Dear design office,

We are a public rehabilitation service, and we are preparing a tender for powered walking exoskeletons for people whose legs are paralysed. With one, and two forearm crutches, a wearer should stand up from a chair, walk, climb stairs and sit down again. We expect to take 100 a year.

Our clinics pass each device from one wearer to the next. It must fit people from 1.60 to 1.90 m tall and up to 100 kg. Leg lengths should set in steps of 10 mm or finer. Sitting and stairs need 90° of bend at the hip and 100° at the knee. Walking speed should reach 0.5 m/s, for two hours on one charge.

The device should weigh 23 kg without crutches and shoes, and be no wider than 650 mm, crutches aside. It is used indoors and on short ways outdoors, so we ask for IP22.

It has to work inside the extra-depth orthosis shoes that we issue. In the sample size, 43, the heel seat is 71 mm wide, and taking out the inlays frees 12 mm of height. Toes must not drag.

The wearer's hands are on the crutches, so starting a step must not need them. Choosing between sitting, standing, walking and stairs may take one hand. If the main supply fails, the wearer must still be able to reach a chair and sit. If everything fails, the wearer must not drop. A helper standing behind must be able to cut the power to the legs.

This is a premium product. Reliability and repair weigh more than price, though the tender does score price. Our own technicians should be able to exchange a faulty joint with hand tools.

We know you as a small precision machine shop. At this number, special tooling has to earn its keep, and there is no line staff for long hand fitting.

Kind regards,
Equipment purchasing

## Design

**Standing up sets the torque**

The hardest moment on both legs is leaving the chair. If the crutches leave about 100 kg to the legs, with its centre 0.25 m behind the knees, each knee needs 100 × 9.81 × 0.25 / 2 = 123 N m. I design hip and knee for 125 N m for a few seconds. Walking sets the speed. A 0.5 m step at 0.5 m/s lasts 1.0 s, in which the swinging knee bends some 60° and straightens again, so it needs at least 120°/s.

One drive unit, used four times, serves hips and knees. That gives 400 units a year with the same gears, motor and cover. The milled tray inside comes in three versions, since the cable sockets differ between hip, left knee and right knee.

**Keeping the joints narrow**

The obvious drive is a gear motor on the joint's axis. A 170 W motor with gearhead and encoder is 66 + 71 + 11 = 148 mm long. The hip drives' inner faces must lie 196 mm from the middle to clear the wearer, so the device would be 2 × (196 + 148) = 688 mm wide before any further gearing. That breaks the 650 mm limit.

I lay the motor along the limb instead and turn the corner with gears. The unit is then about 66 mm thick, and the hips measure 2 × (196 + 66) = 524 mm.

The 42 mm gearhead gives 40:1 and is good for 18 N m. To keep even the joint's peak within that, about 7:1 has to follow it. A 15:30 bevel pair and a 14:56 spur pair give 8:1, or 320:1 in all. At 89% efficiency the motor's 0.22 N m becomes 0.22 × 320 × 0.89 = 63 N m continuous, and 7,500 rpm becomes 141°/s. At 125 N m the gearhead carries 16.5 N m. The last wheel has a pitch radius of 42 mm, so its teeth take 125 / 0.042 = 3.0 kN. Wheel and pinion are therefore case-hardened 16MnCr5, 14 mm or more wide. The output shaft runs in two ball bearings with centres 38.5 mm apart.

A tray milled from 7075 carries bearings, gears, motor and servo board. Its bearing seats share one set-up, and pocket corners have a 3.5 mm radius for the cutter. The cover is the one piece whose number repays a mould. It is 2.5 mm PC-ABS with drafted sides. Two hardened pins in the tray run in arc slots of the neighbouring link and end the travel: -34 to 104° at the hip, -2 to 112° at the knee.

**One frame for many wearers**

Thigh and shank are each about 0.245 of body height: 392 mm at 1.60 m and 466 mm at 1.90 m. Three fixed lengths would miss some wearers by 12 mm, and steps of 10 mm allow only 5. So each link is a 40 x 14 mm slider in a groove of the drive, with index holes every 10 mm and two M6 screws. A second pair of tapped holes, 15 mm further on, gives the half steps. Both links have holes for 360 to 485 mm by 5 mm, but the thigh slider runs 33 mm further up than the shank's, as a stop at 385 mm: set to 380 mm, its end would lie 47 mm from the hip's axis, inside the hub's 50 mm radius. In bending at 125 N m the thigh slider sees about 125,000 / 2,385 = 52 MPa at its M5 holes; 7075-T6 yields near 500 MPa. The sliders are cranked inward, since the legs close in toward the ankle.

The pelvic band is 9.53 mm 6061 plate, laser-cut and rolled to a U. Opposed hips twist its back, which is 100 mm high: 125,000 / (0.313 × 100 × 9.53²) = 44 MPa, where 6061-T6 yields in shear near 160 MPa. Two dowels 38.6 mm apart carry each hip's torque into the band, 125 / 0.0386 = 3.2 kN each. The hip brackets have three positions fore and aft.

The torque must also reach the body. The upper trunk strap lies 235 mm above the hips and pulls 125 / 0.235 = 530 N on each upright; its buckles are rated 2,000 N. At the shin, a pad 91 mm below the knee works against the ankle at 400 mm, so it presses with some 400 N (125 / 0.309). Over some 70 cm² that is 57 kPa, which needs a curved shell and thick foam; whether skin without feeling bears it must be tested. The pad sits on a latched gate that swings aside to let the leg in. Cuffs, straps and pads are cut flat, and the cuffs and straps are sewn. Most of the pads peel off for washing.

**A foot inside a shoe**

A driven ankle would add another 0.98 kg gear motor at each foot, so the ankle is passive, with 15° each way. A spring behind the pivot holds up the toes. With the foot square to the shank it is squeezed by about 21 mm: 21 × 4.2 = 88 N at 27 mm gives 2.4 N m, against about 1.5 N m for 2.5 kg of foot, shoe and stirrup at 60 mm. A rod in front limits the forward lean.

A steel stirrup slants into the shoe under the ankle bone and runs forward under the ball of the foot. With 1,000 N there, 112 mm ahead of the pivot and 53 mm inward, its 44 x 6 mm neck bears 53,000 / 264 + 112,000 / 1,936 = 259 MPa. Common stainless plate, yielding near 210 MPa, would stay bent, so I use 450 HB wear plate with 1,200 MPa. It is laser-cut and bent at an inside radius of three thicknesses. Its head is ground to 6 mm, because rolled plate varies too much for the 0.2 mm of end play that lets two 20 x 36 mm thrust washers take the tilt: 53,000 / 4,144 = 13 MPa.

A PA12 footplate, sintered to the shoe size, covers the stirrup. It is 69 mm wide at the heel, and 11 mm thick with its liner.

**Power, and losing it**

Four drives at 7.5 A each draw 30 A at most. The main battery holds 25.9 × 10.4 = 269 Wh. For an average of 110 W that is 2.4 h. A 2 Ah reserve takes over by itself and gives 25.9 × 2 / 110 = 0.47 h, enough to find a chair. Both sit in a printed waist pack with the power and control boards. The helper's mushroom button on top opens the contactor and a transistor switch by separate contacts.

A holding brake would leave the wearer locked upright without power, unable to sit. Instead, two separate circuits short each unpowered motor, either of which lets the wearer sink slowly.

A tilt sensor on the left upright reads the forward lean that starts a step. A wireless wrist remote chooses the mode, and keys on the right upright back it up.

On each side one cable loops from pack to hip and another from thigh to shank, outside the joints, with push-pull elbow plugs. Two cores share each pole: 7.5 A per 12 A contact at the hip, 3.75 A per 5 A contact at the knee. The knee loop comes in three lengths.

**Building and mending**

Each drive is built up in its tray: the output shaft goes in from below, then from above the pinion shaft, wheel, motor on its bracket, gear case, sensor and cover. Band, pack and hip brackets come next, then legs from the hip down, cables, and soft parts last. To exchange a drive, a technician unplugs it and undoes six M6 flange screws and two clamp screws, besides the pads, cuffs or knee bracket on it. Rebuilding one needs a press.

**Check against the brief**

The model that follows still lacks the wider band, the shorter drive housings and the stronger spur teeth named below, which hold up its release.

- Height 1.60 to 1.90 m, steps of 10 mm: met for the steps and for the shank, 360 to 485 mm by 5 mm; the thigh's 385 to 485 mm must still be checked on 1.60 m wearers, since many have thighs shorter than the average 392 mm, and is missed for those under 385 mm, who need shorter drive housings; missed for a broad pelvis, since the one band leaves about 302 mm between its pads.
- 100 kg wearer: the sums above hold, except at the spur teeth's roots at peak torque, and a broken tooth would cut the joint off from its motor and drop the wearer. Halfway along the bevel pinion's 10 mm teeth the pitch radius is 12.8 mm and the module 1.7 mm, so the gearhead's 16.5 N m push with 16.5 / 0.0128 = 1,290 N. With a form factor of about 4.3 the root bears 1,290 × 4.3 / (10 × 1.7) = 326 MPa, or some 650 MPa if shock and uneven contact double the load; case-hardened 16MnCr5 endures about 860 MPa. The spur teeth fail the same sum: 2,980 × 4.3 / (14 × 1.5) = 610 MPa, or 1,220 MPa doubled. They must become about 20 mm wide, or coarser. To be tested.
- Hip 90°, knee 100°: met, 104° and 112°.
- 0.5 m/s: not shown; the drives' 141°/s covers the average of 120°/s, but a smooth swing peaks near 120 × π / 2 = 188°/s. A swing with less knee bend, or a faster motor, has to be worked out; to be tested.
- Stairs: not shown; one knee lifts alone, and 125 N m carries 100 kg only up to 0.127 m behind it. The crutches' share and the torque needed have to be worked out.
- Two hours: 2.4 h by calculation; to be tested.
- 23 kg: missed. I estimate 26.8 kg; steel stirrups, the thick band and the supply for peak torque cost the difference. I know no cheap way to save 3.8 kg, so I ask the buyer: is this weight acceptable, or is a lighter frame worth a higher price?
- 650 mm wide: met over the hip housings, 524 mm; the hip cables' loops, at an estimated 600 mm, must be measured with the hips straight and bent, and tied closer if they reach too far.
- IP22: gasketed lid, button seals and drain holes are there; to be tested.
- Shoes: met in size 43, 69 mm in 71 and 11 mm in 12; smaller sizes to be tested, since the steel stirrup stays the same.
- Toes: 2.4 N m of lift; to be tested.
- Hands-free steps, one-handed modes: tilt sensor and wrist remote provide for them; to be tested with the control software.
- Supply failure and slow sinking: to be tested. Helper's cut-off: met, as either of the button's two contacts cuts the drives' supply.
- Exchange with hand tools: met, with 3 and 4 mm hex keys.
- Reliability and little hand fitting: not shown; the life of gears and bearings, and the time to pick each drive's bevel shim, are still to be found.
- Price: not costed.

Some weak spots stay open. The legs neither spread nor rotate, so turning on crutches must be tried. A broad wearer needs a wider band; its width, its longer pads and straps, and how far apart it may set the feet have still to be worked out. The pack stands 96 mm behind the band, so the wearer sits forward of a backrest; if chairs prove too shallow, the pack must become flatter. With the thigh at 360 mm and the knee fully bent, the hip and knee housings would close to an estimated 4 mm. The thigh slider's stop at 385 mm, which is only 7 mm under the average thigh at 1.60 m, leaves 4 + 25 × sin 112° = 27 mm, where a finger needs 25 mm. As the 4 mm is an estimate, that gap must still be measured, with the knee cable's plug in place; until then hands must be kept away.

design.py (build123d, millimetres) builds the pieces and their assembly, and ends with product, the parts list, where each made piece names the folder of its shop programs. Its other words: bodies: what moves as one, the first standing still; joins: how the copies of a body hold; joints: a tree, each at 0 in the pose drawn; stops: copies that meet at the end of a range; couples: gears, screws, belts and cables; followers: pushed along until they touch; springs: their two ends; order: each copy with the way it comes from, and how far; show: about six seconds of the product at work; beside: lies by the product; carries: the load of its use; yearly: how many are made in a year; spec: the ratings, loads, sizes and flows of such a product; drives: what moves each axis; tools: tool points with their payload; balances: it walks, flies, swims or balances; harnesses: wires and cables with their ends, holds and runs, cut to length; tolerances: datums, sizes and fits that matter, by piece. Part 1 of 5:

FILE: design.py
"""Powered hip and knee walking exoskeleton with waist pack, crutches and wrist remote."""
from collections import namedtuple
from functools import cache
from math import acos, asin, atan, atan2, cos, degrees, dist, hypot, pi, radians, sin, sqrt, tan

from build123d import *


# ---- Skeleton
HIP_X, KNEE_X, ANKLE_X = 196, 184, 154  # from the middle to the drives' inner faces, and to the stirrup
THIGH, SHANK = 390, 400  # as set for this wearer; the sliders give the thigh 385 to 485 and the shank 360 to 485, in steps of 5
ANKLE_Z = 98  # pivot above the floor, in the shoe
HIP_RANGE, KNEE_RANGE, ANKLE_RANGE = (-34, 104), (-2, 112), (-15, 15)  # from upright standing; flexion is positive
LEFT, RIGHT = 1, -1
LEAN = 13
HIP_POSE = {LEFT: 25, RIGHT: 5}
RIGHT_KNEE_POSE = 2

# ---- Drive unit, four alike: z is the joint's axis, outward from the inner face; x runs down the link
HEAD_R, BODY_R, UNIT_END = 55, 53, 285
TAPER, END_R = 1.6, 8  # degrees a side; edge radius at the lower end
DECK, FLOOR, RIM = 20, 5, 4  # the seam between chassis and cover
COVER_WALL, COVER_SLOPE, SHOULDER_R, END_DRAFT = 2.5, 26, 18, 3
CROWN = [(-60, 57), (0, 64), (70, 66), (180, 63), (320, 55)]  # x and z of the cover's ridge
BARREL_Z, BARREL_TOP, BARREL_EDGE = 53, 57, 5
CORNER = 3.5  # inside corners of milled pockets
COVER_POSTS = [(x, s * y) for x, y in ((118, 37), (270, 35)) for s in (1, -1)]
COVER_BOSS, COVER_PILOT = 7.2, 2
MOUNT_X, MOUNT_PITCH, MOUNT_Y = 103, 96, 27.5  # four M5 for a strap holder or the knee rail
STOP_R, STOP_D, STOP_SLOT = 41, 8, 8.6  # two pins run in arc slots of the hub
PORT_Z, SIDE_PORT_X = 11.5, 140
HEAD_BLOCK, HEAD_BLOCK_HALF = 62, 19  # on a hip drive's head, for the leg's inlet
# Push-pull connectors by size: the receptacle's body, its length and its screws' pitch; the elbow's height and reach, its boot, and the cable
PushPull = namedtuple("PushPull", "body length pitch axis barrel boot cable")
PUSH_PULL, PORT_FLANGE = {1: PushPull(12, 10, 20, 10, 18, 16, 6.4), 2: PushPull(15, 14, 23, 12, 21, 18, 7.8)}, 1.5
Contacts = namedtuple("Contacts", "amps mm2 awg drives")  # six to a plug: what each bears and takes, and how many drives lie behind it
CONTACTS = {1: Contacts(5, 0.5, 20, 1), 2: Contacts(12, 1, 18, 2)}

# Gearing, 40 x 2 x 4 = 320 to 1
MODULE, PINION_TEETH, WHEEL_TEETH, SHIFT, BACKLASH = 1.5, 14, 56, 0.3, 0.08
CENTRES = MODULE * (PINION_TEETH + WHEEL_TEETH) / 2
PINION_TIP, WHEEL_TIP = MODULE * (PINION_TEETH + 2 + 2 * SHIFT), MODULE * (WHEEL_TEETH + 2 - 2 * SHIFT)
WHEEL_Z, PINION_Z = (25, 39), (24.5, 40)
WEB_R, WEB_RECESS, WEB_FILLET = (20, 35), 3.5, 0.76  # between the wheel's hub and rim, on both faces; its spokes bear 45 MPa at the peak torque
BEVEL_MODULE, BEVEL_TEETH, BEVEL_FACE = 2, (15, 30), 10
WHEEL_HEX, BEVEL_HEX, HEX_PLAY = 31, 14, 0.04  # across flats
BEARINGS = {"6907": (35, 55, 10), "16006": (30, 55, 9), "6001": (12, 28, 8), "6201": (12, 32, 10), "3904": (20, 37, 13)}
INNER_BEARING, OUTER_BEARING, LOWER_BEARING, UPPER_BEARING, BEVEL_BEARING = BEARINGS.values()
INNER_SEAT, PINION_SEAT, WELL, ROOF = 2, 4, 12, 41  # heights of the bearing seats
BOSS_R, WELL_R, WHEEL_ROOM_R, CASE_WALL = INNER_BEARING[1] / 2 + 3.5, 32, 44, 3
SHIELD_T, RING_RELIEF, END_FLOAT = 0.76, 0.6, 0.15
SEAT_GRIP, SEAT_PLAY, JOURNAL_FIT = 0.02, 0.02, 0.01  # of each bearing one ring is pressed and the other slides
SEAM = 0.1  # round the motor bracket, closed with liquid gasket
PIN_GRIP = 0.01  # m6 pins go into holes this much under size
CASE_FOOT, CASE_FLANGE, CASE_TOP, CASE_SPINE, CASE_HUMP = DECK + SHIELD_T, 28, 44, 53, 55
CASE_SCREWS = [(x, s * y) for x, y in ((41, 35.5), (80, 27.5)) for s in (1, -1)]
CASE_DOWELS, CASE_JACKS = ([(x, s * 35.5) for s in (1, -1)] for x in (62, 51.5))
LUG_R, LUG_ANGLES = 47.5, (135, -135)
MOTOR_X, MOTOR_Z, MOTOR_PCD, MOTOR_PILOT, MOTOR_FLANGE = 106, 33, 50, 35, 5  # square flange of a 42 mm servo gearhead
GEARHEAD, MOTOR, ENCODER = (42, 66), (40, 71), (26, 11)  # diameter and length
BRACKET_T, BRACKET_HALF, BRACKET_EAR, BRACKET_SCREW_Y, DECK_END = 20, 22.5, 30, 29, 102
BEVEL_BORE_END, KEY_RUN_OUT = 29, (30.5, 32.3)  # from the bevel pinion's apex: bore and keyway end behind its teeth, under 1.2 tooth depths of rim
SHIM = (20, 28, 0.5)  # picked in steps of 0.05 to set the bevel pinion on its cone's apex
CASE_NOSE = MOTOR_X - BRACKET_T - 2 * SEAM
FLANGE_D, FLANGE_Z, FLANGE_PCD = 64, (-8, -1), 50
CAP_D, CAP_T, CAP_PCD, CAP_PILOT = 34, 4, 19, 10
CAP_Z = ROOF + OUTER_BEARING[2]
BOARD_T = 1.6
SERVO_X, SERVO_HALF, SERVO_Z, SERVO_NOTCH = (159, 262), 40, 9, (180, 9)
SERVO_HOLES = [(x, s * y) for x, y in ((164, 17), (257, 15)) for s in (1, -1)]
MOTOR_PLUG, PLUG_PEG = (205, 26.9), (4.77, 3.48, 1.8)  # the motor's Mega-Fit header, and its locating peg's place and diameter
ANGLE_X, ANGLE_HALF, ANGLE_Z, ANGLE_HOLES = (-9, 36), 16, 56.2, [(30, 11.5), (30, -11.5)]

# ---- Hubs and sliders
HUB_R, HUB_Z = 50, (-14, -1)
SLIDER_W, SLIDER_T, SLIDER_L, GROOVE, GROOVE_X = 40, 14, 300, 2, 48
THIGH_SLIDER_L = 333  # its end clears the hip's hub by 2 at 385, and meets it at any shorter setting: the bent knee's housing must leave room for a finger
SLIDE_PLAY = 0.1
INDEX_FIRST, INDEX_PITCH, INDEX_COUNT = 120, 10, 18
CLAMP_X = {0: (190, 230), 5: (205, 245)}  # the second pair of tapped holes gives the half steps
CHANNEL_W, CHANNEL_DEEP = 13.5, 3.5  # sinks the clamp screws' heads
RIB_X, RIB_W, RIB_TOP = (182, 253), 14, 11.5
THIGH_CRANK, HIP_CRANK, SHANK_CRANK, CRANK_LAG = (91, 103), (58, 82), (88, 112), 5  # from the link's lower axis; the thigh's crank stays 25 clear of the fully bent knee's housing
TONGUE_W, TONGUE_END, TONGUE_FLARE = 32, 24, (104, 114)

# ---- Pelvis: the origin lies midway between the hips
BAND_X, BAND_T, BAND_FRONT, BAND_BACK, BAND_R = 172, 9.53, -58, 131, 86  # outer faces
BAND_Z, EAR_HALF, EAR_TOP = (85, 170), 25, 212
BAND_BACK_TOP = 185  # opposed hips twist the back: 44 MPa at their peak torque, and 1.5 degrees at the rated one
PLATE_HALF, PLATE_TOP, PLATE_T = 38, 164, 13  # the hip bracket's perforated plate
GRID_Y, GRID_Z = (-28, -14, 0, 14, 28), (98, 116, 134, 152)
BAND_DOWELS = [(-7, 107), (7, 143)]  # they carry the hip's torque; the bracket has seats for its three settings
DOWEL_SEAT_DEEP, DOWEL_SLOT_W, DOWEL_SLOT_RUN = 7.5, 6.05, 2  # the lower dowel's seats are round, the upper one's are slots that point at them
TICK_W, TICK_L, TICK_DEEP = 0.8, 7, 0.3  # the scale on the bracket's front edge
UPRIGHT_T, UPRIGHT_Z, UPRIGHT_SCREWS = 9.53, (167, 292), [(y, z) for y in (-12, 12) for z in (178, 200)]
TRUNK_STRAP_Z, TRUNK_WEB, LEG_WEB, WEB_T = (130, 235), 50, 38, 1.5
SLOT_W, SLOT_Y = 7, -46.5
RELIEF_W, RELIEF_DEEP = 5, 2  # in its forward setting the hip bracket stands over the strap's anchor
BELLY = [(0, -172, 300), (110, -152, 60), (BAND_X + WEB_T / 2, -67, 6)]  # the trunk straps' line: x, y, radius
TRUNK_BUCKLE_AT = 42
BELLY_PAD_Z, BELLY_PAD_T, SLEEVE_W, SLEEVE_T = (78, 268), 5, 66, 3
BACK_PAD_T, BACK_PAD_Z, SIDE_PAD_T, HIP_PAD_D = 10, (60, 200), 8, 86
BOX_W, BOX_L, BOX_H, BOX_WALL, BOX_Z = 44, 80, 12, 2, 250  # on each upright: tilt sensor left, backup keys right
BOX_SCREWS, BOX_BOARD_Z, BOX_CABLE = [(12, -30), (-12, 30)], 3, (-6, 6.4)
BOX_KEYS, KEY_D, STEM_D, SWITCH_H, KEY_STROKE, KEY_PLAY = [(0, 16), (0, 3), (0, 29)], 9, 3, 2.5, 0.25, 0.9  # stand, sit, halt
KEY_PROUD, GUARD_H, HALT_PROUD = 1.5, 2.5, 4  # ribs guard stand and sit, while a slap reaches halt

# Waist pack: z runs backward from the band, y up
PACK_W, PACK_H, PACK_R, PACK_Z = 280, 160, 24, 135
PACK_WALL, PACK_FLOOR, PACK_SEAM, PACK_DEEP = 2.5, 3.5, 69, 96
PACK_SCREWS = [(x, y) for x in (-70, 70) for y in (-42, 16)]
LID_SCREWS = [(x, y) for x in (-126, 126) for y in (-66, 66)]
PACK_LAND, PACK_RIM, PACK_LIP, PACK_PLAY = 1.5, 5.5, 1.5, 0.3  # the lid stops on the land; the gasket lies between it and the lid's lip
GASKET_T, GASKET_SEAT = 3, 2  # closed-cell EPDM, squeezed by a third
BUTTON_SEAL, SEAL_SEAT = (16, 20, 1), 0.8  # a flat rubber ring under each button's head
DRAIN_X, DRAIN_D, MEMBRANE = 110, 3, (28, 0.3)
BATTERY_Y, BATTERY_Z, BATTERY_H, BATTERY_T = -34, 11, 76, 70  # seven rows of four 18650 cells stand in it, the protection board at one end
MAIN_BATTERY, RESERVE_BATTERY = (-31, 150), (78, 52)  # middle and length along x
BAR_POST, BAR_Z, BAR_T, BAR_W = 116, BATTERY_Z + BATTERY_T + 2, 3.04, 30
PACK_BOARD_Z, POWER_BOARD, MAIN_BOARD, PACK_BOARD_Y, PACK_BOARD_H = 12, (52, 132), (-68, 96), 42, 62  # middle and length
TIE_LUGS, TIE_Y, TIE_Z, GRILLE = (-17, 92), (6, 8.5), (38, 56), (-56, 52)
BATTERY_FUSES, FUSE_PEG = [(-24, 25), (-2, 25)], 2.4  # on the power board; each holder has a locating peg
PANEL_Z, SWITCH_X, STOP_X, JACK_X, PACK_PORT_Y, GLAND_Z = 54, -26, -100, -60, 36, 19

# ---- Cuffs and knee bracket: x outward from the drive's inner face, y backward, z up
HOLDER_X, HOLDER_T, HOLDER_W, HOLDER_H = -18, 3.04, 104, 112
LOWER_HOLDER, LOWER_PITCH, LOWER_SLOT = (70, 88), 54, (29, 33.5)  # length and width; its screws along the leg; a belt slot's edges
HOLDER_NOTCH = (12, 26)  # width and end, in the lower holder and its pad: the screws that set the thigh's length come out through it
HOLDER_SLOT_Y, HOLDER_SLOT, SLIDER_MOUNT_Y = 38, (15, 88), 13.5
THIGH_PAD, LOWER_PAD = (HOLDER_H + 2, 66, SIDE_PAD_T, 6), (LOWER_HOLDER[0] + 4, 66, SIDE_PAD_T, 6)  # length, width, thickness, corner
PAD_T, BINDING_W, BINDING_T, FLAP_H = 4, 8, 1, 80
HEM_W, PANEL_GAP = 12, 9  # tape across the ends of sleeves and belly pad; from a buckle's flat to the panel that covers its belt
CUFF_X = HOLDER_X + PAD_T + WEB_T / 2
CUFF_R, BUCKLE_FLAT, PLUG_FLAT = 40, 30, 40  # the cuff's curve beside its buckle, and its flats under socket and plug
THIGH_TAIL, KNEE_TAIL = (68, 25), (32, 38)  # a belt's spare end: degrees that it follows the cuff, and its straight run; it lets out 70 and 50
TAPE_W, TAPE_L, SHORT_TAPE_L, TAPE_T = 20, 60, 40, 1.5  # hook and loop tape, closed
UPPER_SLANT, LOWER_CUFF_UP = 20, 140  # degrees; above the knee
UPPER_BUCKLE, LOWER_BUCKLE = ((-90, -64), 2), ((-88, -62), 4)  # middle, and degrees turned toward the other leg; these are the middle ones of three cuff sizes
BAR_X, BAR_SECTION = 23, (3.6, 4.8)  # the buckle's strap bars
LOCK_X, LOCK_TOOTH, LAP, TAIL_LAP = (31, 35), 0.3, WEB_T + 0.1, WEB_T + 0.35  # the plug's second bar, against whose tooth the loaded run pinches the spare end; from one layer of webbing to the next, sewn and loose
TRUNK_TAIL, KEEPER_W = 18, 20  # a spare end follows the strap under its keeper, and runs straight to its pull ring
RAIL_Y, RAIL_HALF, RAIL_T, RAIL_PITCH = (-52, -20.5), 56, 12, 12
ARM_H, ARM_T, ARM_SCREW_Y = 30, 10, (-29, -45)
FORK_X, FORK_Y, FORK_GAP, FORK_DEEP = (-33, 12), (-99, -70), 10, 17
GATE_X, GATE_Y, GATE_T, OVAL, OVAL_RIM, GATE_CHAMFER = -75, -90, 14, (74, 44), 9, 0.8
HINGE_X, LATCH_X, SPINDLE_D, SPINDLE_L = 5, -25, 8, 70
GATE_TAIL, TAIL_STEP = 6, 3  # the tail's rear corner clears the fork, its front corner stops the open gate
LATCH_STROKE, LATCH_REACH = 5, 4
STRIKER_X, STRIKER_L, STRIKER_ANGLE = (LATCH_X - 4, LATCH_X + 10), 7.5, 30  # a wedge that pushes the bolt back, and stops the shut gate
STRIKER_TIP = GATE_Y + GATE_T / 2 + STRIKER_L
LATCH_THREAD = (ARM_H - FORK_GAP) / 2
GATE_OPEN = degrees(atan2(GATE_T / 2, GATE_TAIL) + asin((FORK_Y[0] + FORK_DEEP - GATE_Y) / hypot(GATE_TAIL, GATE_T / 2)))
CARRIER_T, CARRIER_SCREW_Z, THUMB_NUT = 10, 26, (21, 8)
BELT_TUNNEL = (LEG_WEB + 5, 2)  # the knee belt runs round the shell's front, under the carrier
KNEE_FRONT, KNEE_PAD_T, KNEE_BUCKLE_TURN = -66, 5, 55
SHELL_T, SHELL_H, SHELL_CORNER, SHELL_WRAP, CUSHION_T = 3.42, 84, 14, (48, 58), 10  # 70 square cm face the shin: 29 kPa at the rated torque
KNEE_BRACKET_X = MOUNT_X - RAIL_PITCH  # below the knee axis

# ---- Ankle and foot: the origin is the pivot, in the middle of the stirrup's thickness
ANKLE_T, ANKLE_HALF, ANKLE_WAIST, ANKLE_TOP, ANKLE_NOSE, ANKLE_PAD_T = 23, 40, 36, 102, 20, 3
THRUST_WASHER = (20, 36, 1.5)  # one on each side of the stirrup takes the foot's tilt, 13 MPa at 53 N m
STIRRUP_HEAD_T, ANKLE_PLAY = 6, 0.2  # the head is ground on both faces; with so little end play the washers take the tilt, not the bush
ANKLE_SLOT, CHANNEL_Y, CHANNEL_D, CHANNEL_END = STIRRUP_HEAD_T + 2 * THRUST_WASHER[2] + ANKLE_PLAY, 26, 12.2, 6
LOBE_Y, LOBE_DROP, LOBE_R, FLANK_L = 27, 12, 26, 10  # a lobe's centre and radius, 990 MPa under 4.1 kN, and the stop flank beyond it
ANKLE_ROOF = LOBE_R + LOBE_Y * sin(radians(ANKLE_RANGE[1])) - LOBE_DROP * cos(radians(ANKLE_RANGE[1]))  # at the ends of the range a flank lies flat on it, 35 from the pivot
ANKLE_SCREW_Z, ANKLE_POCKET, ANKLE_SADDLE = (35, 54, 73), 10, 82
PIVOT_D, BUSH_D, BUSH_L, PIVOT_HEAD, PIVOT_WASHER = 16, 20, 8.8, (22, 2), (8.4, 24, 2)  # 22 MPa in the bush under 3.1 kN
PIVOT_PROUD = 0.1  # the washer is screwed onto the pivot's end, so that the screw cannot draw the fork shut
STIRRUP_T, STIRRUP_R, STIRRUP_NECK, STIRRUP_SOLE = 6.35, 19, 22, (-42, 24)  # half the neck's width; the sole's front and back
STIRRUP_KNEE, STIRRUP_HEEL = -27, 30  # it slants from this height, under the joint, to so far from the foot's middle, close round the heel
STIRRUP_TONGUE = (-118, 14, 26)  # under the ball of the foot: its end, half its width there, and its inner edge at the root
STIRRUP_PAD = (36, 44, 2, 6)  # length, width, thickness, corner
PLUNGER_D, PLUNGER_L, STOP_ROD = 12, 18, 50
SPRING_D, SPRING_WIRE, SPRING_COILS, SPRING_FITTED, SPRING_FREE = 11.6, 1.7, 21, 58.5, 76  # 4.2 N/mm: 2.4 N m of toe lift, and a stress stroke of 300 MPa at each step
SOLE_TOP, FOOT_X = -75, -53  # the joint's pad clears the ankle bone by 4
INSOLE_Z, FOOTPLATE_T, LINER_T, POCKET_PLAY, FOOT_NOTCH = SOLE_TOP - STIRRUP_T, STIRRUP_T + 2.6, 2, 0.4, 22
FOOT_SCREWS = [(FOOT_X - 15, 12), (FOOT_X + 5, 12), (FOOT_X, -70), (FOOT_X, -105)]
FOOTPLATE, CUP_WALL, CUP_H = (-199, 63, 45, 37), 2.5, 15  # toe, heel, half widths at the ball and at the ankle; the heel cup
CUP_FALL = (-112, -60)
TOE_SPRING = [(-122, 0), (-148, FOOTPLATE_T - 3), (-220, FOOTPLATE_T - 1.7)]  # y and z of the footplate's underside, which thins to flex
SHOE = [(0, -209, 70, 54, 41, 0), (20, -208, 71, 56, 44, 3), (36, -194, 70, 54, 46, 7), (48, -158, 68, 51, 48, 10), (60, -116, 65, 48, 49, 12),
        (73, -84, 62, 45, 48, 11), (86, -60, 60, 41, 46, 9)]  # height over the insole, then as for the footplate, and how far the soft quarter leans out over the stirrup

# ---- Crutches and wrist remote
CRUTCH_GRIP, CRUTCH_COLLAR, CRUTCH_D, CRUTCH_LEG_D = 855, 445, 22, 19
FOREARM_L, FOREARM_D, FOREARM_ANGLE, GRIP_L, GRIP_D = 195, 29, 16, 125, 34
CRUTCH_TIP = {LEFT: (480, -270), RIGHT: (-445, 115)}
CRUTCH_HAND = {LEFT: (304, -265), RIGHT: (-400, -50)}
CRUTCH_TURN = {LEFT: -15, RIGHT: 54}
REMOTE_L, REMOTE_W, REMOTE_H, REMOTE_BOARD_Z = 52, 40, 16, 7
REMOTE_KEYS, REMOTE_PINS, REMOTE_PIN_D = [(-13, 8), (0, 8), (13, 8)], [(-19, -1), (19, -1)], 2.4
REMOTE_LAMPS, PIPE_D, PIPE_L = [(5 * k - 12.5, -2) for k in range(6)], 2, 6  # sit, stand, walk, upstairs, downstairs, battery
CATCH_SPAN, CATCH_L, CATCH_GRIP, CATCH_Z, LIP_PLAY = 22, 8, 0.4, 4.5, 0.25  # each catch gives at 6 N, and the cover pulls off at some 25 N
WRIST = (72, 58, 24)  # the strap's loop: across, deep, radius

PITCH, FINE_PITCH = {3: 0.5, 4: 0.7, 5: 0.8, 6: 1, 8: 1.25, 14: 2}, 1
UP, DOWN = (0, 0, 1), (0, 0, -1)
ON_FLOOR = (Align.CENTER, Align.CENTER, Align.MIN)


# ---- Holes, listed once for the design and for the machines
Bore = namedtuple("Bore", "kind d at along depth sink blind")
Port = namedtuple("Port", "at out size")


def bores(kind, d, places, along, depth, sink=0, blind=False):
    """Holes of one kind (drill, flat, ream, tap, or fine for a fine thread) from their mouths; sink is the diameter of a 90 degree countersink."""
    return [Bore(kind, d, tuple(at), tuple(along), depth, sink, blind) for at in places]


def level(places, z):
    return [(x, y, z) for x, y in places]


def polar(r, angles):
    return [(r * cos(radians(a)), r * sin(radians(a))) for a in angles]


def half_width(x, inset=0):
    return (BODY_R - inset) / cos(radians(TAPER)) - x * tan(radians(TAPER))


def side_port(side):
    """The knee drive's receptacle, in its rear rim."""
    return Port((SIDE_PORT_X, side * half_width(SIDE_PORT_X), PORT_Z), (sin(radians(TAPER)), side * cos(radians(TAPER)), 0), 1)


def port_screws(port, above=0):
    """The two screws of a receptacle's flange, which clock its key."""
    out = Vector(port.out)
    return [tuple(Vector(port.at) + out * above + out.cross(Vector(UP)) * s * PUSH_PULL[port.size].pitch / 2) for s in (1, -1)]


def board_holes(length):
    return [(sx * (length / 2 - 5), sy * (PACK_BOARD_H / 2 - 5)) for sx in (-1, 1) for sy in (-1, 1)]


HEAD_PORT, FOOT_PORT = Port((-HEAD_BLOCK, 0, DECK / 2), (-1, 0, 0), 2), Port((UNIT_END, 0, PORT_Z), (1, 0, 0), 1)
MOUNTS = [(MOUNT_X + sx * MOUNT_PITCH / 2, sy * MOUNT_Y) for sx in (-1, 1) for sy in (-1, 1)]
LUGS, STOP_PINS = polar(LUG_R, LUG_ANGLES), [(0, STOP_R), (0, -STOP_R)]
BRACKET_SCREWS, BRACKET_DOWELS = ([(DECK_END - dx, s * BRACKET_SCREW_Y) for s in (1, -1)] for dx in (4.5, 12))
FLANGE_SCREWS, FLANGE_DOWELS = polar(FLANGE_PCD / 2, range(30, 360, 60)), polar(FLANGE_PCD / 2, (0, 180))
CAP_SCREWS, MOTOR_SCREWS = polar(CAP_PCD / 2, (0, 120, 240)), polar(MOTOR_PCD / 2, range(45, 360, 90))
SLIDER_MOUNTS = [(-LOWER_CUFF_UP + sx * LOWER_PITCH / 2, sy * SLIDER_MOUNT_Y) for sx in (-1, 1) for sy in (-1, 1)]
BAND_SCREWS = [(y, z) for y in GRID_Y[1::2] for z in GRID_Z]
BAR_FACE = GROOVE - SLIDER_T  # a slider's inner face, on its drive
THIGH_FACE = BAR_FACE + HIP_X - KNEE_X
TONGUE_FACE = ANKLE_X - KNEE_X + ANKLE_T / 2 - GROOVE
PLATE_FACE = BAND_X - HIP_X
ROUND_SEATS, SLOT_SEATS = ({side: [(-z, side * (y + shift), PLATE_FACE) for shift in GRID_Y[1:4]] for side in (LEFT, RIGHT)} for y, z in BAND_DOWELS)
SHELL_FRONT = KNEE_FRONT - WEB_T / 2 - SHELL_T

CHASSIS_HOLES = (bores("tap", 4, level(CASE_SCREWS + BRACKET_SCREWS, DECK), DOWN, 12, blind=True)
                 + bores("tap", 3, level(LUGS, DECK), DOWN, 9, blind=True)
                 + bores("ream", 4 - PIN_GRIP, level(CASE_DOWELS + BRACKET_DOWELS, DECK), DOWN, 7, 4.6, True)
                 + bores("flat", COVER_BOSS + 0.4, level(COVER_POSTS, DECK), DOWN, COVER_PILOT, blind=True)
                 + bores("tap", 3, level(SERVO_HOLES, SERVO_Z), DOWN, SERVO_Z - GROOVE)
                 + bores("drill", 3.4, level(COVER_POSTS, 0), UP, DECK - COVER_PILOT, 6.72)
                 + bores("ream", STOP_D - 0.03, level(STOP_PINS, 0), UP, RIB_TOP, STOP_D + 0.6)
                 + bores("tap", 5, level(MOUNTS, 0), UP, WELL)
                 + bores("tap", 6, [(x, 0, GROOVE) for pair in CLAMP_X.values() for x in pair], UP, RIB_TOP - GROOVE))
CASE_HOLES = (bores("drill", 4.5, level(CASE_SCREWS, CASE_FOOT), UP, CASE_FLANGE - CASE_FOOT)
              + bores("ream", 4.02, level(CASE_DOWELS, CASE_FOOT), UP, CASE_FLANGE - CASE_FOOT, 4.6)
              + bores("tap", 4, level(CASE_JACKS, CASE_FOOT), UP, CASE_FLANGE - CASE_FOOT)  # jacking screws lift the case off its dowels
              + bores("drill", 3.4, level(LUGS, CASE_FOOT), UP, CASE_TOP - CASE_FOOT)
              + bores("tap", 3, level(ANGLE_HOLES, ANGLE_Z), DOWN, ANGLE_Z - ROOF))
BRACKET_HOLES = (bores("tap", 3, level(MOTOR_SCREWS, 0), UP, 9, blind=True)
                 + bores("drill", 4.5, [(y, DECK - MOTOR_Z, MOTOR_X - x) for x, y in BRACKET_SCREWS], (0, 1, 0), BRACKET_EAR - DECK)
                 + bores("ream", 4.02, [(y, DECK - MOTOR_Z, MOTOR_X - x) for x, y in BRACKET_DOWELS], (0, 1, 0), BRACKET_EAR - DECK, 4.6))
SHAFT_END = CAP_Z - 0.2  # short of the cap, which so clamps bearings, spacers and wheel
SHAFT_HOLES = (bores("tap", 6, level(FLANGE_SCREWS, FLANGE_Z[0]), UP, FLANGE_Z[1] - FLANGE_Z[0])
               + bores("ream", 6 - PIN_GRIP, level(FLANGE_DOWELS, FLANGE_Z[0]), UP, FLANGE_Z[1] - FLANGE_Z[0], 6.6)
               + bores("tap", 4, level(CAP_SCREWS, SHAFT_END), DOWN, 10, blind=True))
CAP_HOLES = bores("drill", 4.5, level(CAP_SCREWS, CAP_T), DOWN, CAP_T, 8.96)
WHEEL_HOLES = bores("drill", 15, level(polar(28, range(10, 360, 40)), WHEEL_Z[1]), DOWN, WHEEL_Z[1] - WHEEL_Z[0])
HUB_HOLES = (bores("drill", 6.6, level(FLANGE_SCREWS, HUB_Z[0]), UP, FLANGE_Z[0] - HUB_Z[0], 13.44)
             + bores("ream", 6.02, level(FLANGE_DOWELS, FLANGE_Z[0]), DOWN, FLANGE_Z[0] - HUB_Z[0], 6.6))
HIP_BRACKET_HOLES = {side: HUB_HOLES + bores("tap", 6, [(-z, y, PLATE_FACE) for y in GRID_Y for z in GRID_Z], UP, PLATE_T)
                     + bores("ream", 6.02, ROUND_SEATS[side], UP, DOWEL_SEAT_DEEP, 6.6, True) for side in (LEFT, RIGHT)}
INDEX = [(-INDEX_FIRST - k * INDEX_PITCH, 0) for k in range(INDEX_COUNT)]
THIGH_HOLES = (HUB_HOLES + bores("drill", 6.4, level(INDEX, THIGH_FACE + CHANNEL_DEEP), UP, SLIDER_T - CHANNEL_DEEP)
               + bores("tap", 5, level(SLIDER_MOUNTS, THIGH_FACE), UP, SLIDER_T))
SHANK_HOLES = (bores("drill", 6.4, level(INDEX, BAR_FACE + CHANNEL_DEEP), UP, SLIDER_T - CHANNEL_DEEP)
               + bores("drill", 6.6, [(-z, 0, TONGUE_FACE + SLIDER_T) for z in ANKLE_SCREW_Z], DOWN, SLIDER_T))
RAIL_HOLES = (bores("drill", 5.5, [(-RAIL_T, -MOUNT_Y, s * MOUNT_PITCH / 2) for s in (1, -1)], (1, 0, 0), RAIL_T, 11.2)
              + bores("tap", 6, [(-RAIL_T, y, k * RAIL_PITCH) for y in ARM_SCREW_Y for k in range(-2, 3)], (1, 0, 0), RAIL_T)
              + bores("drill", 7, [(-RAIL_T, -COVER_POSTS[0][1], s * (COVER_POSTS[0][0] - MOUNT_X)) for s in (1, -1)], (1, 0, 0), RAIL_T))  # the way to a cover screw
ARM_HOLES = (bores("drill", 6.6, [(-RAIL_T - ARM_T, y, 0) for y in ARM_SCREW_Y], (1, 0, 0), ARM_T, 13.44)
             + bores("ream", 6 - PIN_GRIP, [(HINGE_X, GATE_Y, ARM_H / 2)], DOWN, ARM_H, 6.6)
             + bores("fine", 10, [(LATCH_X, GATE_Y, ARM_H / 2)], DOWN, ARM_H))
GATE_END = GATE_X - OVAL[0] / 2
GATE_BAR = FORK_GAP / 2 - SLIDE_PLAY
GATE_HOLES = (bores("drill", 6.1, [(HINGE_X, GATE_Y, GATE_BAR)], DOWN, 2 * GATE_BAR)
              + [Bore("drill", 6.4, (LATCH_X, GATE_Y, s * GATE_BAR), (0, 0, -s), GATE_BAR, 7.4, False) for s in (1, -1)]
              + bores("drill", SPINDLE_D + 0.2, [(GATE_END, GATE_Y, 0)], (1, 0, 0), SPINDLE_L, blind=True)
              + bores("tap", 3, [(GATE_END + OVAL_RIM / 2, GATE_Y + GATE_T / 2, 0)], (0, -1, 0), 4))
CARRIER_HOLES = (bores("drill", SPINDLE_D + 0.2, [(GATE_X + CARRIER_T / 2, GATE_Y, 0)], (-1, 0, 0), CARRIER_T)
                 + bores("tap", 4, [(GATE_X, SHELL_FRONT, s * CARRIER_SCREW_Z) for s in (1, -1)], (0, -1, 0), 8))
SHELL_HOLES = bores("drill", 4.5, [(GATE_X, SHELL_FRONT + SHELL_T, s * CARRIER_SCREW_Z) for s in (1, -1)], (0, -1, 0), SHELL_T, 8.96)
CHANNEL_SCREW, CHANNEL_THREAD = 14, 24
ANKLE_HOLES = (bores("ream", PIVOT_D, [(ANKLE_T / 2, 0, 0)], (-1, 0, 0), ANKLE_T, PIVOT_D + 0.8)
               + bores("flat", PIVOT_HEAD[0] + 0.5, [(-ANKLE_T / 2, 0, 0)], (1, 0, 0), PIVOT_HEAD[1], blind=True)
               + bores("tap", 6, [(ANKLE_T / 2 - GROOVE, 0, z) for z in ANKLE_SCREW_Z], (-1, 0, 0), ANKLE_T - GROOVE - ANKLE_POCKET))
CHANNELS = bores("drill", CHANNEL_D, [(0, s * CHANNEL_Y, ANKLE_TOP) for s in (1, -1)], DOWN, ANKLE_TOP - CHANNEL_END, blind=True)  # they guide the plungers to their tips
BAND_HOLES = ([hole for s in (1, -1) for hole in bores("drill", 6.6, [(s * (BAND_X - BAND_T), y, z) for y, z in BAND_SCREWS + UPRIGHT_SCREWS], (s, 0, 0), BAND_T, 13.44)]
              + [hole for s in (1, -1) for hole in bores("ream", 6 - PIN_GRIP, [(s * BAND_X, y, z) for y, z in BAND_DOWELS], (-s, 0, 0), BAND_T, 6.6)]
              + bores("tap", 5, [(x, BAND_BACK, PACK_Z + y) for x, y in PACK_SCREWS], (0, -1, 0), BAND_T))
UPRIGHT_HOLES = (bores("tap", 6, level(UPRIGHT_SCREWS, UPRIGHT_T), DOWN, UPRIGHT_T)
                 + bores("tap", 3, [(s * x, BOX_Z + y, UPRIGHT_T) for x, y in BOX_SCREWS for s in (1, -1)], DOWN, UPRIGHT_T))


def port_holes(ports):
    table = []
    for port in ports:
        size, inward = PUSH_PULL[port.size], [-v for v in port.out]
        table += bores("drill", size.body, [port.at], inward, size.length + 0.5, blind=True) + bores("tap", 3, port_screws(port), inward, 7.5, blind=True)
    return table


def dowel_slot_ends(side):
    """The centres of each slot's ends, on the line between the band's two dowels."""
    half_run = (Vector(SLOT_SEATS[side][0]) - Vector(ROUND_SEATS[side][0])).normalized() * DOWEL_SLOT_RUN / 2
    return [[tuple(Vector(at) + half_run * s) for s in (-1, 1)] for at in SLOT_SEATS[side]]


def stirrup_holes(side):
    return (bores("ream", BUSH_D, [(side * STIRRUP_T / 2, 0, 0)], (-side, 0, 0), STIRRUP_T)
            + bores("tap", 4, [(side * x, y, INSOLE_Z) for x, y in FOOT_SCREWS], UP, STIRRUP_T))


# Turned outlines: (diameter, from z, to z) for each step, and its upper lead-in if that is not the usual one
LEAD_IN = 0.4
HEX_LEAD_IN = 1.8
SHAFT_STEPS = [(FLANGE_D - 0.04, *FLANGE_Z), (39, FLANGE_Z[1], INNER_SEAT), (INNER_BEARING[0] - JOURNAL_FIT, INNER_SEAT, WELL + 3, 0.1),
               (INNER_BEARING[0] - 0.7, WELL + 3, WHEEL_Z[1] - 0.3, HEX_LEAD_IN), (OUTER_BEARING[0] - JOURNAL_FIT, WHEEL_Z[1] - 0.3, SHAFT_END)]
SHAFT_BORES = (bores("drill", 25, [(0, 0, FLANGE_Z[0])], UP, 38, blind=True) + bores("flat", 28, [(0, 0, FLANGE_Z[0])], UP, 28, blind=True)
               + bores("flat", CAP_PILOT, [(0, 0, SHAFT_END)], DOWN, 3, CAP_PILOT + 0.8, True))
PINION_STEPS = [(LOWER_BEARING[0] + JOURNAL_FIT, PINION_SEAT, WELL + 0.3), (16, WELL + 0.3, PINION_Z[0]), (PINION_TIP, *PINION_Z), (16, PINION_Z[1], ROOF),
                (UPPER_BEARING[0] - JOURNAL_FIT, ROOF, ROOF + UPPER_BEARING[2])]
LONG_SPACER = (INNER_BEARING[0] + 0.2, 39, WHEEL_Z[0] - INNER_SEAT - INNER_BEARING[2])  # bore, outside, length
SHORT_SPACER = (OUTER_BEARING[0] + 0.2, 37, ROOF - WHEEL_Z[1])
ANKLE_BUSH = (PIVOT_D + 0.1, BUSH_D + 0.04, BUSH_L)  # the bore closes as the bush is pressed in
CAP_STEPS = [(CAP_PILOT - 0.15, -2, 0), (CAP_D, 0, CAP_T)]
MAGNET_SEAT = bores("flat", 6.1, [(0, 0, CAP_T)], DOWN, 3, blind=True)
PIVOT_STEPS = [(PIVOT_D - 0.02, PIVOT_HEAD[1] - ANKLE_T - PIVOT_PROUD, 0), (PIVOT_HEAD[0], 0, PIVOT_HEAD[1] - 0.1)]
PIVOT_BORE = bores("tap", 8, [(0, 0, PIVOT_STEPS[0][1])], UP, PIVOT_STEPS[1][2] - PIVOT_STEPS[0][1])


# ---- Shared features
@cache
def hole_form(kind, d, depth, sink, blind):
    """What the tools take away for one hole, from its mouth along +z."""
    r = d / 2
    outline = [(0, 0), (sink / 2, 0), (r, sink / 2 - r)] if sink else [(0, 0), (r, 0)]
    outline.append((r, depth))
    if blind and kind in ("tap", "ream"):
        r, more = (r - PITCH[d] / 2, 3 * PITCH[d]) if kind == "tap" else (r - 0.1, 1)
        outline += [(r, depth), (r, depth + more)]
        depth += more
    outline.append((0, depth + (r / tan(radians(59)) if blind and kind != "flat" else 0)))
    return revolved(outline)


def holes(table):
    return [Plane(hole.at, z_dir=hole.along).location * hole_form(hole.kind, hole.d, hole.depth, hole.sink, hole.blind) for hole in table]


def revolved(outline):
    """A solid about z from its half section (r, z)."""
    with BuildPart() as part:
        with BuildSketch(Plane.XZ):
            Polygon(*outline, align=None)
        revolve(axis=Axis.Z)
    return part.part


def stepped(steps, edge=LEAD_IN):
    """The outline (r, z) of a turned piece, with a lead-in at every outer corner."""
    outline = []
    for k, (d, z0, z1, *lead_in) in enumerate(steps):
        r, upper = d / 2, lead_in[0] if lead_in else edge
        outline += [(r - edge, z0), (r, z0 + edge)] if k == 0 or steps[k - 1][0] < d else [(r, z0)]
        outline += [(r, z1 - upper), (r - upper, z1)] if k == len(steps) - 1 or steps[k + 1][0] < d else [(r, z1)]
    return outline


def turned(steps, edge=LEAD_IN):
    return revolved([(0, steps[0][1]), *stepped(steps, edge), (0, steps[-1][2])])


def sleeve(bore, outside, length, edge=0.3):
    with BuildPart() as part:
        with BuildSketch(Plane.XZ):
            patch(bore / 2, outside / 2, 0, length)
            if edge:
                chamfer(vertices(), edge)
        revolve(axis=Axis.Z)
    return part.part


def seat(d, depth):
    """A bearing seat with its lead-in, from the mouth along +z."""
    return hole_form("flat", d, depth, d + 2 * LEAD_IN, True)


def patch(x0, x1, y0, y1, r=0, mode=Mode.ADD):
    """Adds a rectangle between its sides to the open sketch."""
    with Locations(((x0 + x1) / 2, (y0 + y1) / 2)):
        if r:
            RectangleRounded(abs(x1 - x0), abs(y1 - y0), r, mode=mode)
        else:
            Rectangle(abs(x1 - x0), abs(y1 - y0), mode=mode)


def corners(sketch, convex=True):
    """The open sketch's sharp outer corners, or its sharp inner ones."""
    found = []
    for face in sketch.faces():
        ends = [(edge @ t, (edge % t) * (1 - 2 * t)) for edge in face.edges() for t in (0, 1)]
        for vertex in face.vertices():
            between = sum((way for at, way in ends if (at - Vector(vertex)).length < 1e-4), Vector())
            if between.length > 0.1 and (face.distance_to(Vector(vertex) + between.normalized() * 0.02) < 1e-5) == convex:
                found.append(vertex)
    return found


def millable(pocket):
    """The pocket with every corner rounded for the cutter."""
    def there_and_back(wire, way):
        return wire.offset_2d(way * CORNER).offset_2d(-way * CORNER)
    return Face(there_and_back(pocket.outer_wire(), -1), [there_and_back(island, 1) for island in pocket.inner_wires()])


def half_tooth(module, teeth, shift, backlash, r):
    """Half the angle that an involute tooth of 20 degrees spans at radius r."""
    pressure, pitch_r = radians(20), module * teeth / 2
    roll = acos(min(pitch_r * cos(pressure) / r, 1))
    return (module * (pi / 2 + 2 * shift * tan(pressure)) - backlash) / (2 * pitch_r) + tan(pressure) - pressure - tan(roll) + roll


def spur_outline(teeth, shift):  # the hob rounds the roots
    """A spur gear with a tooth on +x."""
    root, tip = MODULE * (teeth / 2 + shift - 1.25), MODULE * (teeth / 2 + shift + 1)
    start = max(root, MODULE * teeth / 2 * cos(radians(20)))
    radii = [start + (tip - start) * f for f in (0, 0.12, 0.35, 0.65, 1)]

    def flank(k, way, r):
        return polar(r, [360 * k / teeth + way * degrees(half_tooth(MODULE, teeth, shift, BACKLASH, r))])[0]

    edges = []
    for k in range(teeth):
        for way in (-1, 1):
            edges.append(Edge.make_spline([Vector(flank(k, way, r)) for r in radii]))
            if start > root:
                edges.append(Edge.make_line(flank(k, way, root), flank(k, way, start)))
        edges.append(Edge.make_three_point_arc(flank(k, -1, tip), flank(k, 0, tip), flank(k, 1, tip)))
        edges.append(Edge.make_three_point_arc(flank(k, 1, root), flank(k + 0.5, 0, root), flank(k + 1, -1, root)))
    return Face(Wire(edges))


def bevel_rim(teeth, mate, shift, back):
    """A straight bevel gear without hub or bore: the cones' apex is the origin, its back lies at z = -back, a gap on +x."""
    cone = atan(teeth / mate)
    reach, virtual = BEVEL_MODULE * hypot(teeth, mate) / 2, teeth / cos(cone)
    along, across = Vector(sin(cone), 0, -cos(cone)), Vector(cos(cone), 0, sin(cone))
    pitch_r, high, low, toe = BEVEL_MODULE * virtual / 2, BEVEL_MODULE * (1 + shift), BEVEL_MODULE * (shift - 1.2), 1 - BEVEL_FACE / reach
    tip, heel = along * reach + across * high, along * reach + across * (low - 0.3)
    side = []
    for f in (0, 0.25, 0.5, 0.75, 1, 1.25):
        r = pitch_r + low + (high - low) * f
        side.append((r, pi / virtual - half_tooth(BEVEL_MODULE, virtual, shift, 0.12, r)))
    gap = [along * reach + across * (r * cos(a) - pitch_r) + Vector(0, way * r * sin(a), 0) for way in (1, -1) for r, a in side[::way]]
    cutter = Solid.make_loft([Wire.make_polygon([p * f for p in gap]) for f in (toe - 0.02, 1.02)], ruled=True)
    with BuildPart() as gear:
        with BuildSketch(Plane.XZ):
            Polygon((0, -back), (heel.X - 0.5, -back), (heel.X, heel.Z), (tip.X, tip.Z), (tip.X * toe, tip.Z * toe), (heel.X * toe, heel.Z * toe), (0, heel.Z * toe), align=None)
        revolve(axis=Axis.Z)
        add([cutter.rotate(Axis.Z, 360 * k / teeth) for k in range(teeth)], mode=Mode.SUBTRACT)
    return gear.part


# ---- Bent and rolled strips. A line is its start, its corners (x, y, radius) and its end; offsets count to its right.
Stretch = namedtuple("Stretch", "start heading length curve")


def stretches(line):
    """The straights and arcs of a line."""
    points = [Vector(p[0], p[1]) for p in line]
    headings = [atan2((b - a).Y, (b - a).X) for a, b in zip(points, points[1:])]
    found, here = [], points[0]
    for k in range(1, len(line) - 1):
        turn, r = (headings[k] - headings[k - 1] + pi) % (2 * pi) - pi, line[k][2]
        straight = Stretch(here, headings[k - 1], (points[k] - here).length - r * tan(abs(turn) / 2), 0)
        arc = Stretch(spot(straight, 1), headings[k - 1], r * abs(turn), turn / abs(turn) / r)
        found += [straight, arc]
        here = spot(arc, 1)
    return found + [Stretch(here, headings[-1], (points[-1] - here).length, 0)]


def spot(stretch, share, offset=0):
    start, heading, length, curve = stretch
    now = heading + curve * length * share
    run = Vector(sin(now) - sin(heading), cos(heading) - cos(now)) / curve if curve else Vector(cos(now), sin(now)) * length * share
    return start + run + Vector(sin(now), -cos(now)) * offset


def strip_section(line, offsets):
    parts = stretches(line)
    edges = [Edge.make_three_point_arc(*(spot(s, f, o) for f in (0, 0.5, 1))) if s.curve else Edge.make_line(spot(s, 0, o), spot(s, 1, o)) for o in offsets for s in parts]
    edges += [Edge.make_line(*(spot(s, f, o) for o in offsets)) for s, f in ((parts[0], 0), (parts[-1], 1))]
    return Face(Wire.combine(edges)[0])


WEB = (-WEB_T / 2, WEB_T / 2)


def webbing(line, width, offsets=WEB):
    with BuildPart() as strap:
        extrude(strip_section(line, offsets), amount=width / 2, both=True)
    return strap.part


def tailored(line, offsets, edges):
    """A strip along the line whose lower and upper edge are edges(x, y)."""
    with BuildPart() as pad:
        for stretch in stretches(line):
            count = max(4 if stretch.curve else 1, round(stretch.length / 8))
            sections = []
            for k in range(count + 1):
                middle = spot(stretch, k / count)
                (a, b), (low, high) = (spot(stretch, k / count, o) for o in offsets), edges(middle.X, middle.Y)
                sections.append(Face(Wire.make_polygon([(a.X, a.Y, low), (b.X, b.Y, low), (b.X, b.Y, high), (a.X, a.Y, high)])))
            loft(sections, clean=False)
    return pad.part


def blend(v, v0, v1):
    """Runs smoothly from 0 at v0 to 1 at v1."""
    t = min(max((v - v0) / (v1 - v0), 0), 1)
    return t * t * (3 - 2 * t)


def toward(a, b, distance):
    share = distance / hypot(b[0] - a[0], b[1] - a[1])
    return a[0] + (b[0] - a[0]) * share, a[1] + (b[1] - a[1]) * share


def carried(place, line):
    """The line as it lies when its own plane is put at place."""
    return [(*tuple((place * Pos(p[0], p[1])).position)[:2], *p[2:]) for p in line]


def both_sides(half):
    """A line that is symmetric in x, from its half toward +x."""
    return [(-p[0], *p[1:]) for p in half[::-1] if p[0]] + list(half)


def cuff_line(buckle, between, first_r=CUFF_R):
    """Round the leg and back, open under the buckle, with a flat and a curve on both sides of it."""
    (x, y), turn = buckle
    ends = []
    for way, aim, flat, r in ((1, between[0], BUCKLE_FLAT, first_r), (-1, between[-1], PLUG_FLAT, CUFF_R)):
        heading, reach = Vector(cos(radians(turn)), -sin(radians(turn))) * way, flat
        for _ in range(60):
            corner = Vector(x, y) + heading * reach
            reach = flat + r * tan(radians(heading.get_angle(Vector(aim[0], aim[1]) - corner)) / 2)
        ends.append([(x + heading.X, y + heading.Y), (corner.X, corner.Y, r)])
    return ends[0] + between + ends[1][::-1]


def lapped(line, thickness):
    """A cuff's pad: one end lies under the buckle, the other slides beneath it."""
    (x, y, r), along = line[-2], (Vector(line[0]) - Vector(line[-1])).normalized()
    inward, arriving = Vector(-along.Y, along.X), (Vector(x, y) - Vector(line[-3][:2])).normalized()
    under = thickness + BINDING_T + 0.2
    first, corner, last = Vector(line[0]) - along * BUCKLE_FLAT, Vector(x, y) + arriving * under / arriving.dot(inward), Vector(line[-1]) + along * BUCKLE_FLAT + inward * under
    return [(first.X, first.Y), *line[1:-2], (corner.X, corner.Y, r - under), (last.X, last.Y)]


BEHIND_HOLDER = [(CUFF_X, -33, 9), (CUFF_X, 33, 9)]
UPPER_CUFF = cuff_line(UPPER_BUCKLE, BEHIND_HOLDER + [(-66, 92, 70), (-186, 92, 75)])
LOWER_X = HOLDER_X - HOLDER_T - WEB_T / 2
LOWER_CUFF = cuff_line(LOWER_BUCKLE, [*[(LOWER_X, s * (LOWER_HOLDER[1] / 2 + 3), 9) for s in (-1, 1)], (-50, 72, 55), (-156, 72, 62)])
KNEE_BUCKLE = ((GATE_X - 7 - CUFF_R * sin(radians(KNEE_BUCKLE_TURN)) - BUCKLE_FLAT * cos(radians(KNEE_BUCKLE_TURN)),
                KNEE_FRONT + CUFF_R * (1 - cos(radians(KNEE_BUCKLE_TURN))) + BUCKLE_FLAT * sin(radians(KNEE_BUCKLE_TURN))), KNEE_BUCKLE_TURN)
KNEE_CUFF = cuff_line(KNEE_BUCKLE, [(-25, KNEE_FRONT, 42), (-25, 86, 60), (-158, 86, 46)])

UPPER_PAD_LINE, LOWER_ROUND, KNEE_PAD_LINE = lapped(UPPER_CUFF, PAD_T), lapped(LOWER_CUFF, PAD_T), lapped(KNEE_CUFF, KNEE_PAD_T)
FLAP_LINE, LOWER_PAD_LINE = [*LOWER_ROUND[:3], (LOWER_X, -LOWER_SLOT[1])], [(LOWER_X, LOWER_SLOT[1]), *LOWER_ROUND[3:]]  # both end at the holder, and leave its middle free
PAD = (-WEB_T / 2 - PAD_T, -WEB_T / 2)
BINDING = (-WEB_T / 2, BINDING_T - WEB_T / 2)  # on the outer face only
KNEE_PAD = (-WEB_T / 2 - KNEE_PAD_T, -WEB_T / 2)
CUSHION = (KNEE_PAD[0] - CUSHION_T, KNEE_PAD[0])
SHELL = (WEB_T / 2, WEB_T / 2 + SHELL_T)


def curving_off(x, y, way, r, angle, tail, rise=-1):
    """Corner and end of a line that leaves (x, y) along way and curves by angle."""
    corner = x + way * r * tan(radians(angle / 2))
    run = r * tan(radians(angle / 2)) + tail
    return [(corner, y, r), (corner + way * run * cos(radians(angle)), y + rise * run * sin(radians(angle)))]


SHELL_LINE = curving_off(GATE_X - 7, KNEE_FRONT, -1, CUFF_R, SHELL_WRAP[0], 2, 1)[::-1] + curving_off(KNEE_CUFF[2][0] - KNEE_CUFF[2][2], KNEE_FRONT, 1, KNEE_CUFF[2][2], SHELL_WRAP[1], 2, 1)
SHELL_TAPE_LINE = curving_off(GATE_X - 7, KNEE_FRONT, -1, CUFF_R, 30, 0.5, 1)[::-1] + curving_off(KNEE_CUFF[2][0] - KNEE_CUFF[2][2], KNEE_FRONT, 1, KNEE_CUFF[2][2], 52, 0.5, 1)
STAND_OFF = SHELL[1] + WEB_T / 2  # of the knee belt from the cuff's line, over the shell
OVER_SHELL = curving_off(KNEE_CUFF[2][0] - KNEE_CUFF[2][2], KNEE_FRONT - STAND_OFF, 1, KNEE_CUFF[2][2] + STAND_OFF, SHELL_WRAP[1], 4.2, 1)
KNEE_BELT_BUCKLE = (tuple(Vector(KNEE_BUCKLE[0]) - Vector(polar(STAND_OFF, [90 - KNEE_BUCKLE_TURN])[0]))[:2], KNEE_BUCKLE_TURN)
KNEE_BELT = cuff_line(KNEE_BELT_BUCKLE, [OVER_SHELL[0], (*OVER_SHELL[1], 7), *KNEE_CUFF[3:5]], CUFF_R + STAND_OFF)

# Webbing at a buckle: x along the strap toward the plug, y away from the wearer
FOLD_X, FOLD_Y, FOLD_R = BAR_X - (BAR_SECTION[0] + WEB_T) / 2, BAR_SECTION[1] + WEB_T, 2.3
SEWN_LOOP = [(-37, LAP), (-BAR_X - 4, FOLD_Y, 3), (-FOLD_X, FOLD_Y, FOLD_R), (-FOLD_X, 0, FOLD_R)]
RING_LOOP = [(-16, WEB_T + 0.2 - FOLD_Y / 2), (-4, FOLD_Y / 2, 3), (BAR_X - FOLD_X, FOLD_Y / 2, FOLD_R), (BAR_X - FOLD_X, -FOLD_Y / 2, FOLD_R)]
PLUG_LOOP = [(LOCK_X[0] - 1.4, TAIL_LAP, FOLD_R), (BAR_X + 2.7, FOLD_Y, FOLD_R), (FOLD_X, FOLD_Y, FOLD_R), (FOLD_X, 0, FOLD_R)]
TRUNK_TURN = (Vector(BELLY[1][:2]) - Vector(BELLY[2][:2])).get_angle(Vector(BELLY[0][:2]) - Vector(BELLY[1][:2]))
TRUNK_CURVE = Pos(dist(BELLY[1][:2], BELLY[2][:2]) - TRUNK_BUCKLE_AT - BELLY[1][2] * tan(radians(TRUNK_TURN / 2)), -BELLY[1][2])  # its centre
TAIL_R = BELLY[1][2] + FOLD_Y
TRUNK_RING, TRUNK_KEEPER = TRUNK_CURVE * Rot(0, 0, -TRUNK_TURN) * Pos(TRUNK_TAIL, TAIL_R + FOLD_Y / 2), TRUNK_CURVE * Rot(0, 0, -TRUNK_TURN / 2) * Pos(0, BELLY[1][2]) * Rot(0, 90, 0)
TRUNK_BEND = (TAIL_R * tan(radians(TRUNK_TURN / 2)) + (FOLD_Y - TAIL_LAP) / tan(radians(TRUNK_TURN)), BELLY[1][2] + TAIL_LAP, CUFF_R)
TRUNK_PULL = carried(TRUNK_RING, RING_LOOP) + carried(TRUNK_CURVE, [TRUNK_BEND]) + PLUG_LOOP
KEEPER_LINE = both_sides([(TRUNK_WEB / 2 + 2, FOLD_Y + WEB_T + 0.1, FOLD_R), (TRUNK_WEB / 2 + 2, WEB_T, FOLD_R), (0.5, WEB_T)])
Cuff = namedtuple("Cuff", "line buckle tail slant")
UPPER = {side: Cuff(UPPER_CUFF, UPPER_BUCKLE, THIGH_TAIL, side * UPPER_SLANT) for side in (LEFT, RIGHT)}  # the right one is the left one turned over
LOWER, KNEE = Cuff(LOWER_CUFF, LOWER_BUCKLE, THIGH_TAIL, 0), Cuff(KNEE_BELT, KNEE_BELT_BUCKLE, KNEE_TAIL, 0)


def cuff_height(cuff, x):
    """A slanted cuff falls toward the crotch."""
    return tan(radians(cuff.slant)) * (x + 30) * blend(x, -25, -70)


def on_cuff(cuff, place):
    """A place of the cuff's plan, raised and tilted to lie along its belt."""
    x, ahead = place.position.X, (place * Pos(1, 0)).position.X
    return Pos(0, 0, cuff_height(cuff, x)) * place * Rot(0, degrees(atan(cuff_height(cuff, x) - cuff_height(cuff, ahead))), 0)


def belt_places(cuff):
    """In the cuff's plan: the buckle, the corner of the belt's spare end, and the pull ring."""
    (at, turn), (wrap, straight) = cuff.buckle, cuff.tail
    buckle_place, reach = Pos(at) * Rot(0, 0, 180 - turn), (CUFF_R + FOLD_Y) * tan(radians(wrap / 2))
    leaving = buckle_place * Pos(PLUG_FLAT + reach, FOLD_Y) * Rot(0, 0, -wrap)
    return buckle_place, leaving * Pos((FOLD_Y - TAIL_LAP) / sin(radians(wrap)), 0), leaving * Pos(reach + straight, FOLD_Y / 2)


def belt_runs(cuff):
    """One belt from the pull ring through the plug and round the leg to the socket: each stretch's line, with its place if it is a fold."""
    buckle_place, corner, ring = belt_places(cuff)
    near, far = FOLD_X - 8, PLUG_FLAT - 7
    tail = carried(ring, [(5, -FOLD_Y / 2)]) + carried(corner, [(0, 0, CUFF_R + FOLD_Y)]) + carried(buckle_place, [(near, TAIL_LAP)])
    return [(on_cuff(cuff, ring), RING_LOOP + [(-4, -FOLD_Y / 2)]), (None, tail),
            (on_cuff(cuff, buckle_place), [(far, TAIL_LAP), *PLUG_LOOP, (far, 0)]), (None, cuff.line[::-1]),
            (on_cuff(cuff, buckle_place), [(7 - BUCKLE_FLAT, 0), *SEWN_LOOP[::-1]])]


def holder_loop(way, cuff, share):
    """A lower belt's end: through the holder's slot, round its bar, and back along the cuff for a share of its first curve, where it is bar-tacked to itself."""
    straight, curve = stretches(cuff)[:2]
    x, y, r = HOLDER_X + WEB_T / 2, way * (LOWER_SLOT[1] - WEB_T / 2), cuff[1][2] + LAP
    first, start, end = (spot(*place, way * LAP) for place in ((straight, 0), (curve, 0), (curve, share)))
    ahead = (start - first).normalized()
    corner = start + ahead * r * tan(share * abs(curve.curve) * curve.length / 2)
    last = end + (end - corner).normalized() * 2
    return [(LOWER_X, y, 1.5 * WEB_T), (x, y, 1.5 * WEB_T), (x, first.Y + (x - first.X) * ahead.Y / ahead.X, 3), (corner.X, corner.Y, r), (last.X, last.Y)]


def panel_line(cuff, run_out):
    """A cuff's first curve, from near its buckle on toward the holder."""
    curve, straight = stretches(cuff)[1:3]
    start, ahead = spot(curve, PANEL_GAP / curve.length), Vector(polar(1, [degrees(curve.heading + curve.curve * PANEL_GAP)])[0])
    corner = start + ahead * CUFF_R * tan((curve.length - PANEL_GAP) / CUFF_R / 2)
    return [tuple(start - ahead)[:2], (corner.X, corner.Y, CUFF_R), tuple(spot(straight, run_out / straight.length))[:2]]


UPPER_PANEL_LINE, LOWER_PANEL_LINE = panel_line(UPPER_CUFF, 6), panel_line(LOWER_CUFF, 1)
UPPER_PANEL, LOWER_PANEL, FACING = ((under, under + BINDING_T) for under in (WEB[1], LAP + WEB[1], SHELL[1]))
LOWER_PLACES = belt_places(LOWER)
LOWER_ANCHOR = carried(LOWER_PLACES[0], SEWN_LOOP) + LOWER_CUFF[1:3] + holder_loop(-1, LOWER_CUFF[2::-1], 0.6)
LOWER_BELT = (carried(LOWER_PLACES[2], RING_LOOP) + carried(LOWER_PLACES[1], [(0, 0, CUFF_R + FOLD_Y)]) + carried(LOWER_PLACES[0], PLUG_LOOP)
              + LOWER_CUFF[-2:2:-1] + holder_loop(1, LOWER_CUFF[3:6], 1))
TRUNK_BUCKLE = Pos(toward(BELLY[2], BELLY[1], TRUNK_BUCKLE_AT)) * Rot(0, 0, degrees(atan2(BELLY[1][1] - BELLY[2][1], BELLY[1][0] - BELLY[2][0])))
TRUNK_STRAP = both_sides(BELLY[:2] + carried(TRUNK_BUCKLE, TRUNK_PULL)[::-1])
BELLY_PAD_LINE = both_sides(BELLY[:2] + [toward(BELLY[1], BELLY[2], 44)])
SLEEVE_LINE = both_sides([BELLY[0], toward(BELLY[0], BELLY[1], 76)])
BELLY_PANEL_LINE = both_sides([BELLY[0], toward(BELLY[0], BELLY[1], 86)])
BELLY_PAD = (-WEB_T / 2 - BELLY_PAD_T, -WEB_T / 2)
SLEEVE = (WEB_T / 2, WEB_T / 2 + SLEEVE_T)
BAND_LINE = both_sides([(BAND_X, BAND_BACK, BAND_R), (BAND_X, BAND_FRONT)])
BACK_PAD_LINE = both_sides([(BAND_X, BAND_BACK, BAND_R), (BAND_X, -30)])
BACK_TAPE_LINE = both_sides([(BAND_X, BAND_BACK, BAND_R), (BAND_X, -25)])
BAND, BACK_TAPE, BACK_PAD = (0, BAND_T), (BAND_T, BAND_T + TAPE_T), (BAND_T + TAPE_T, BAND_T + TAPE_T + BACK_PAD_T)
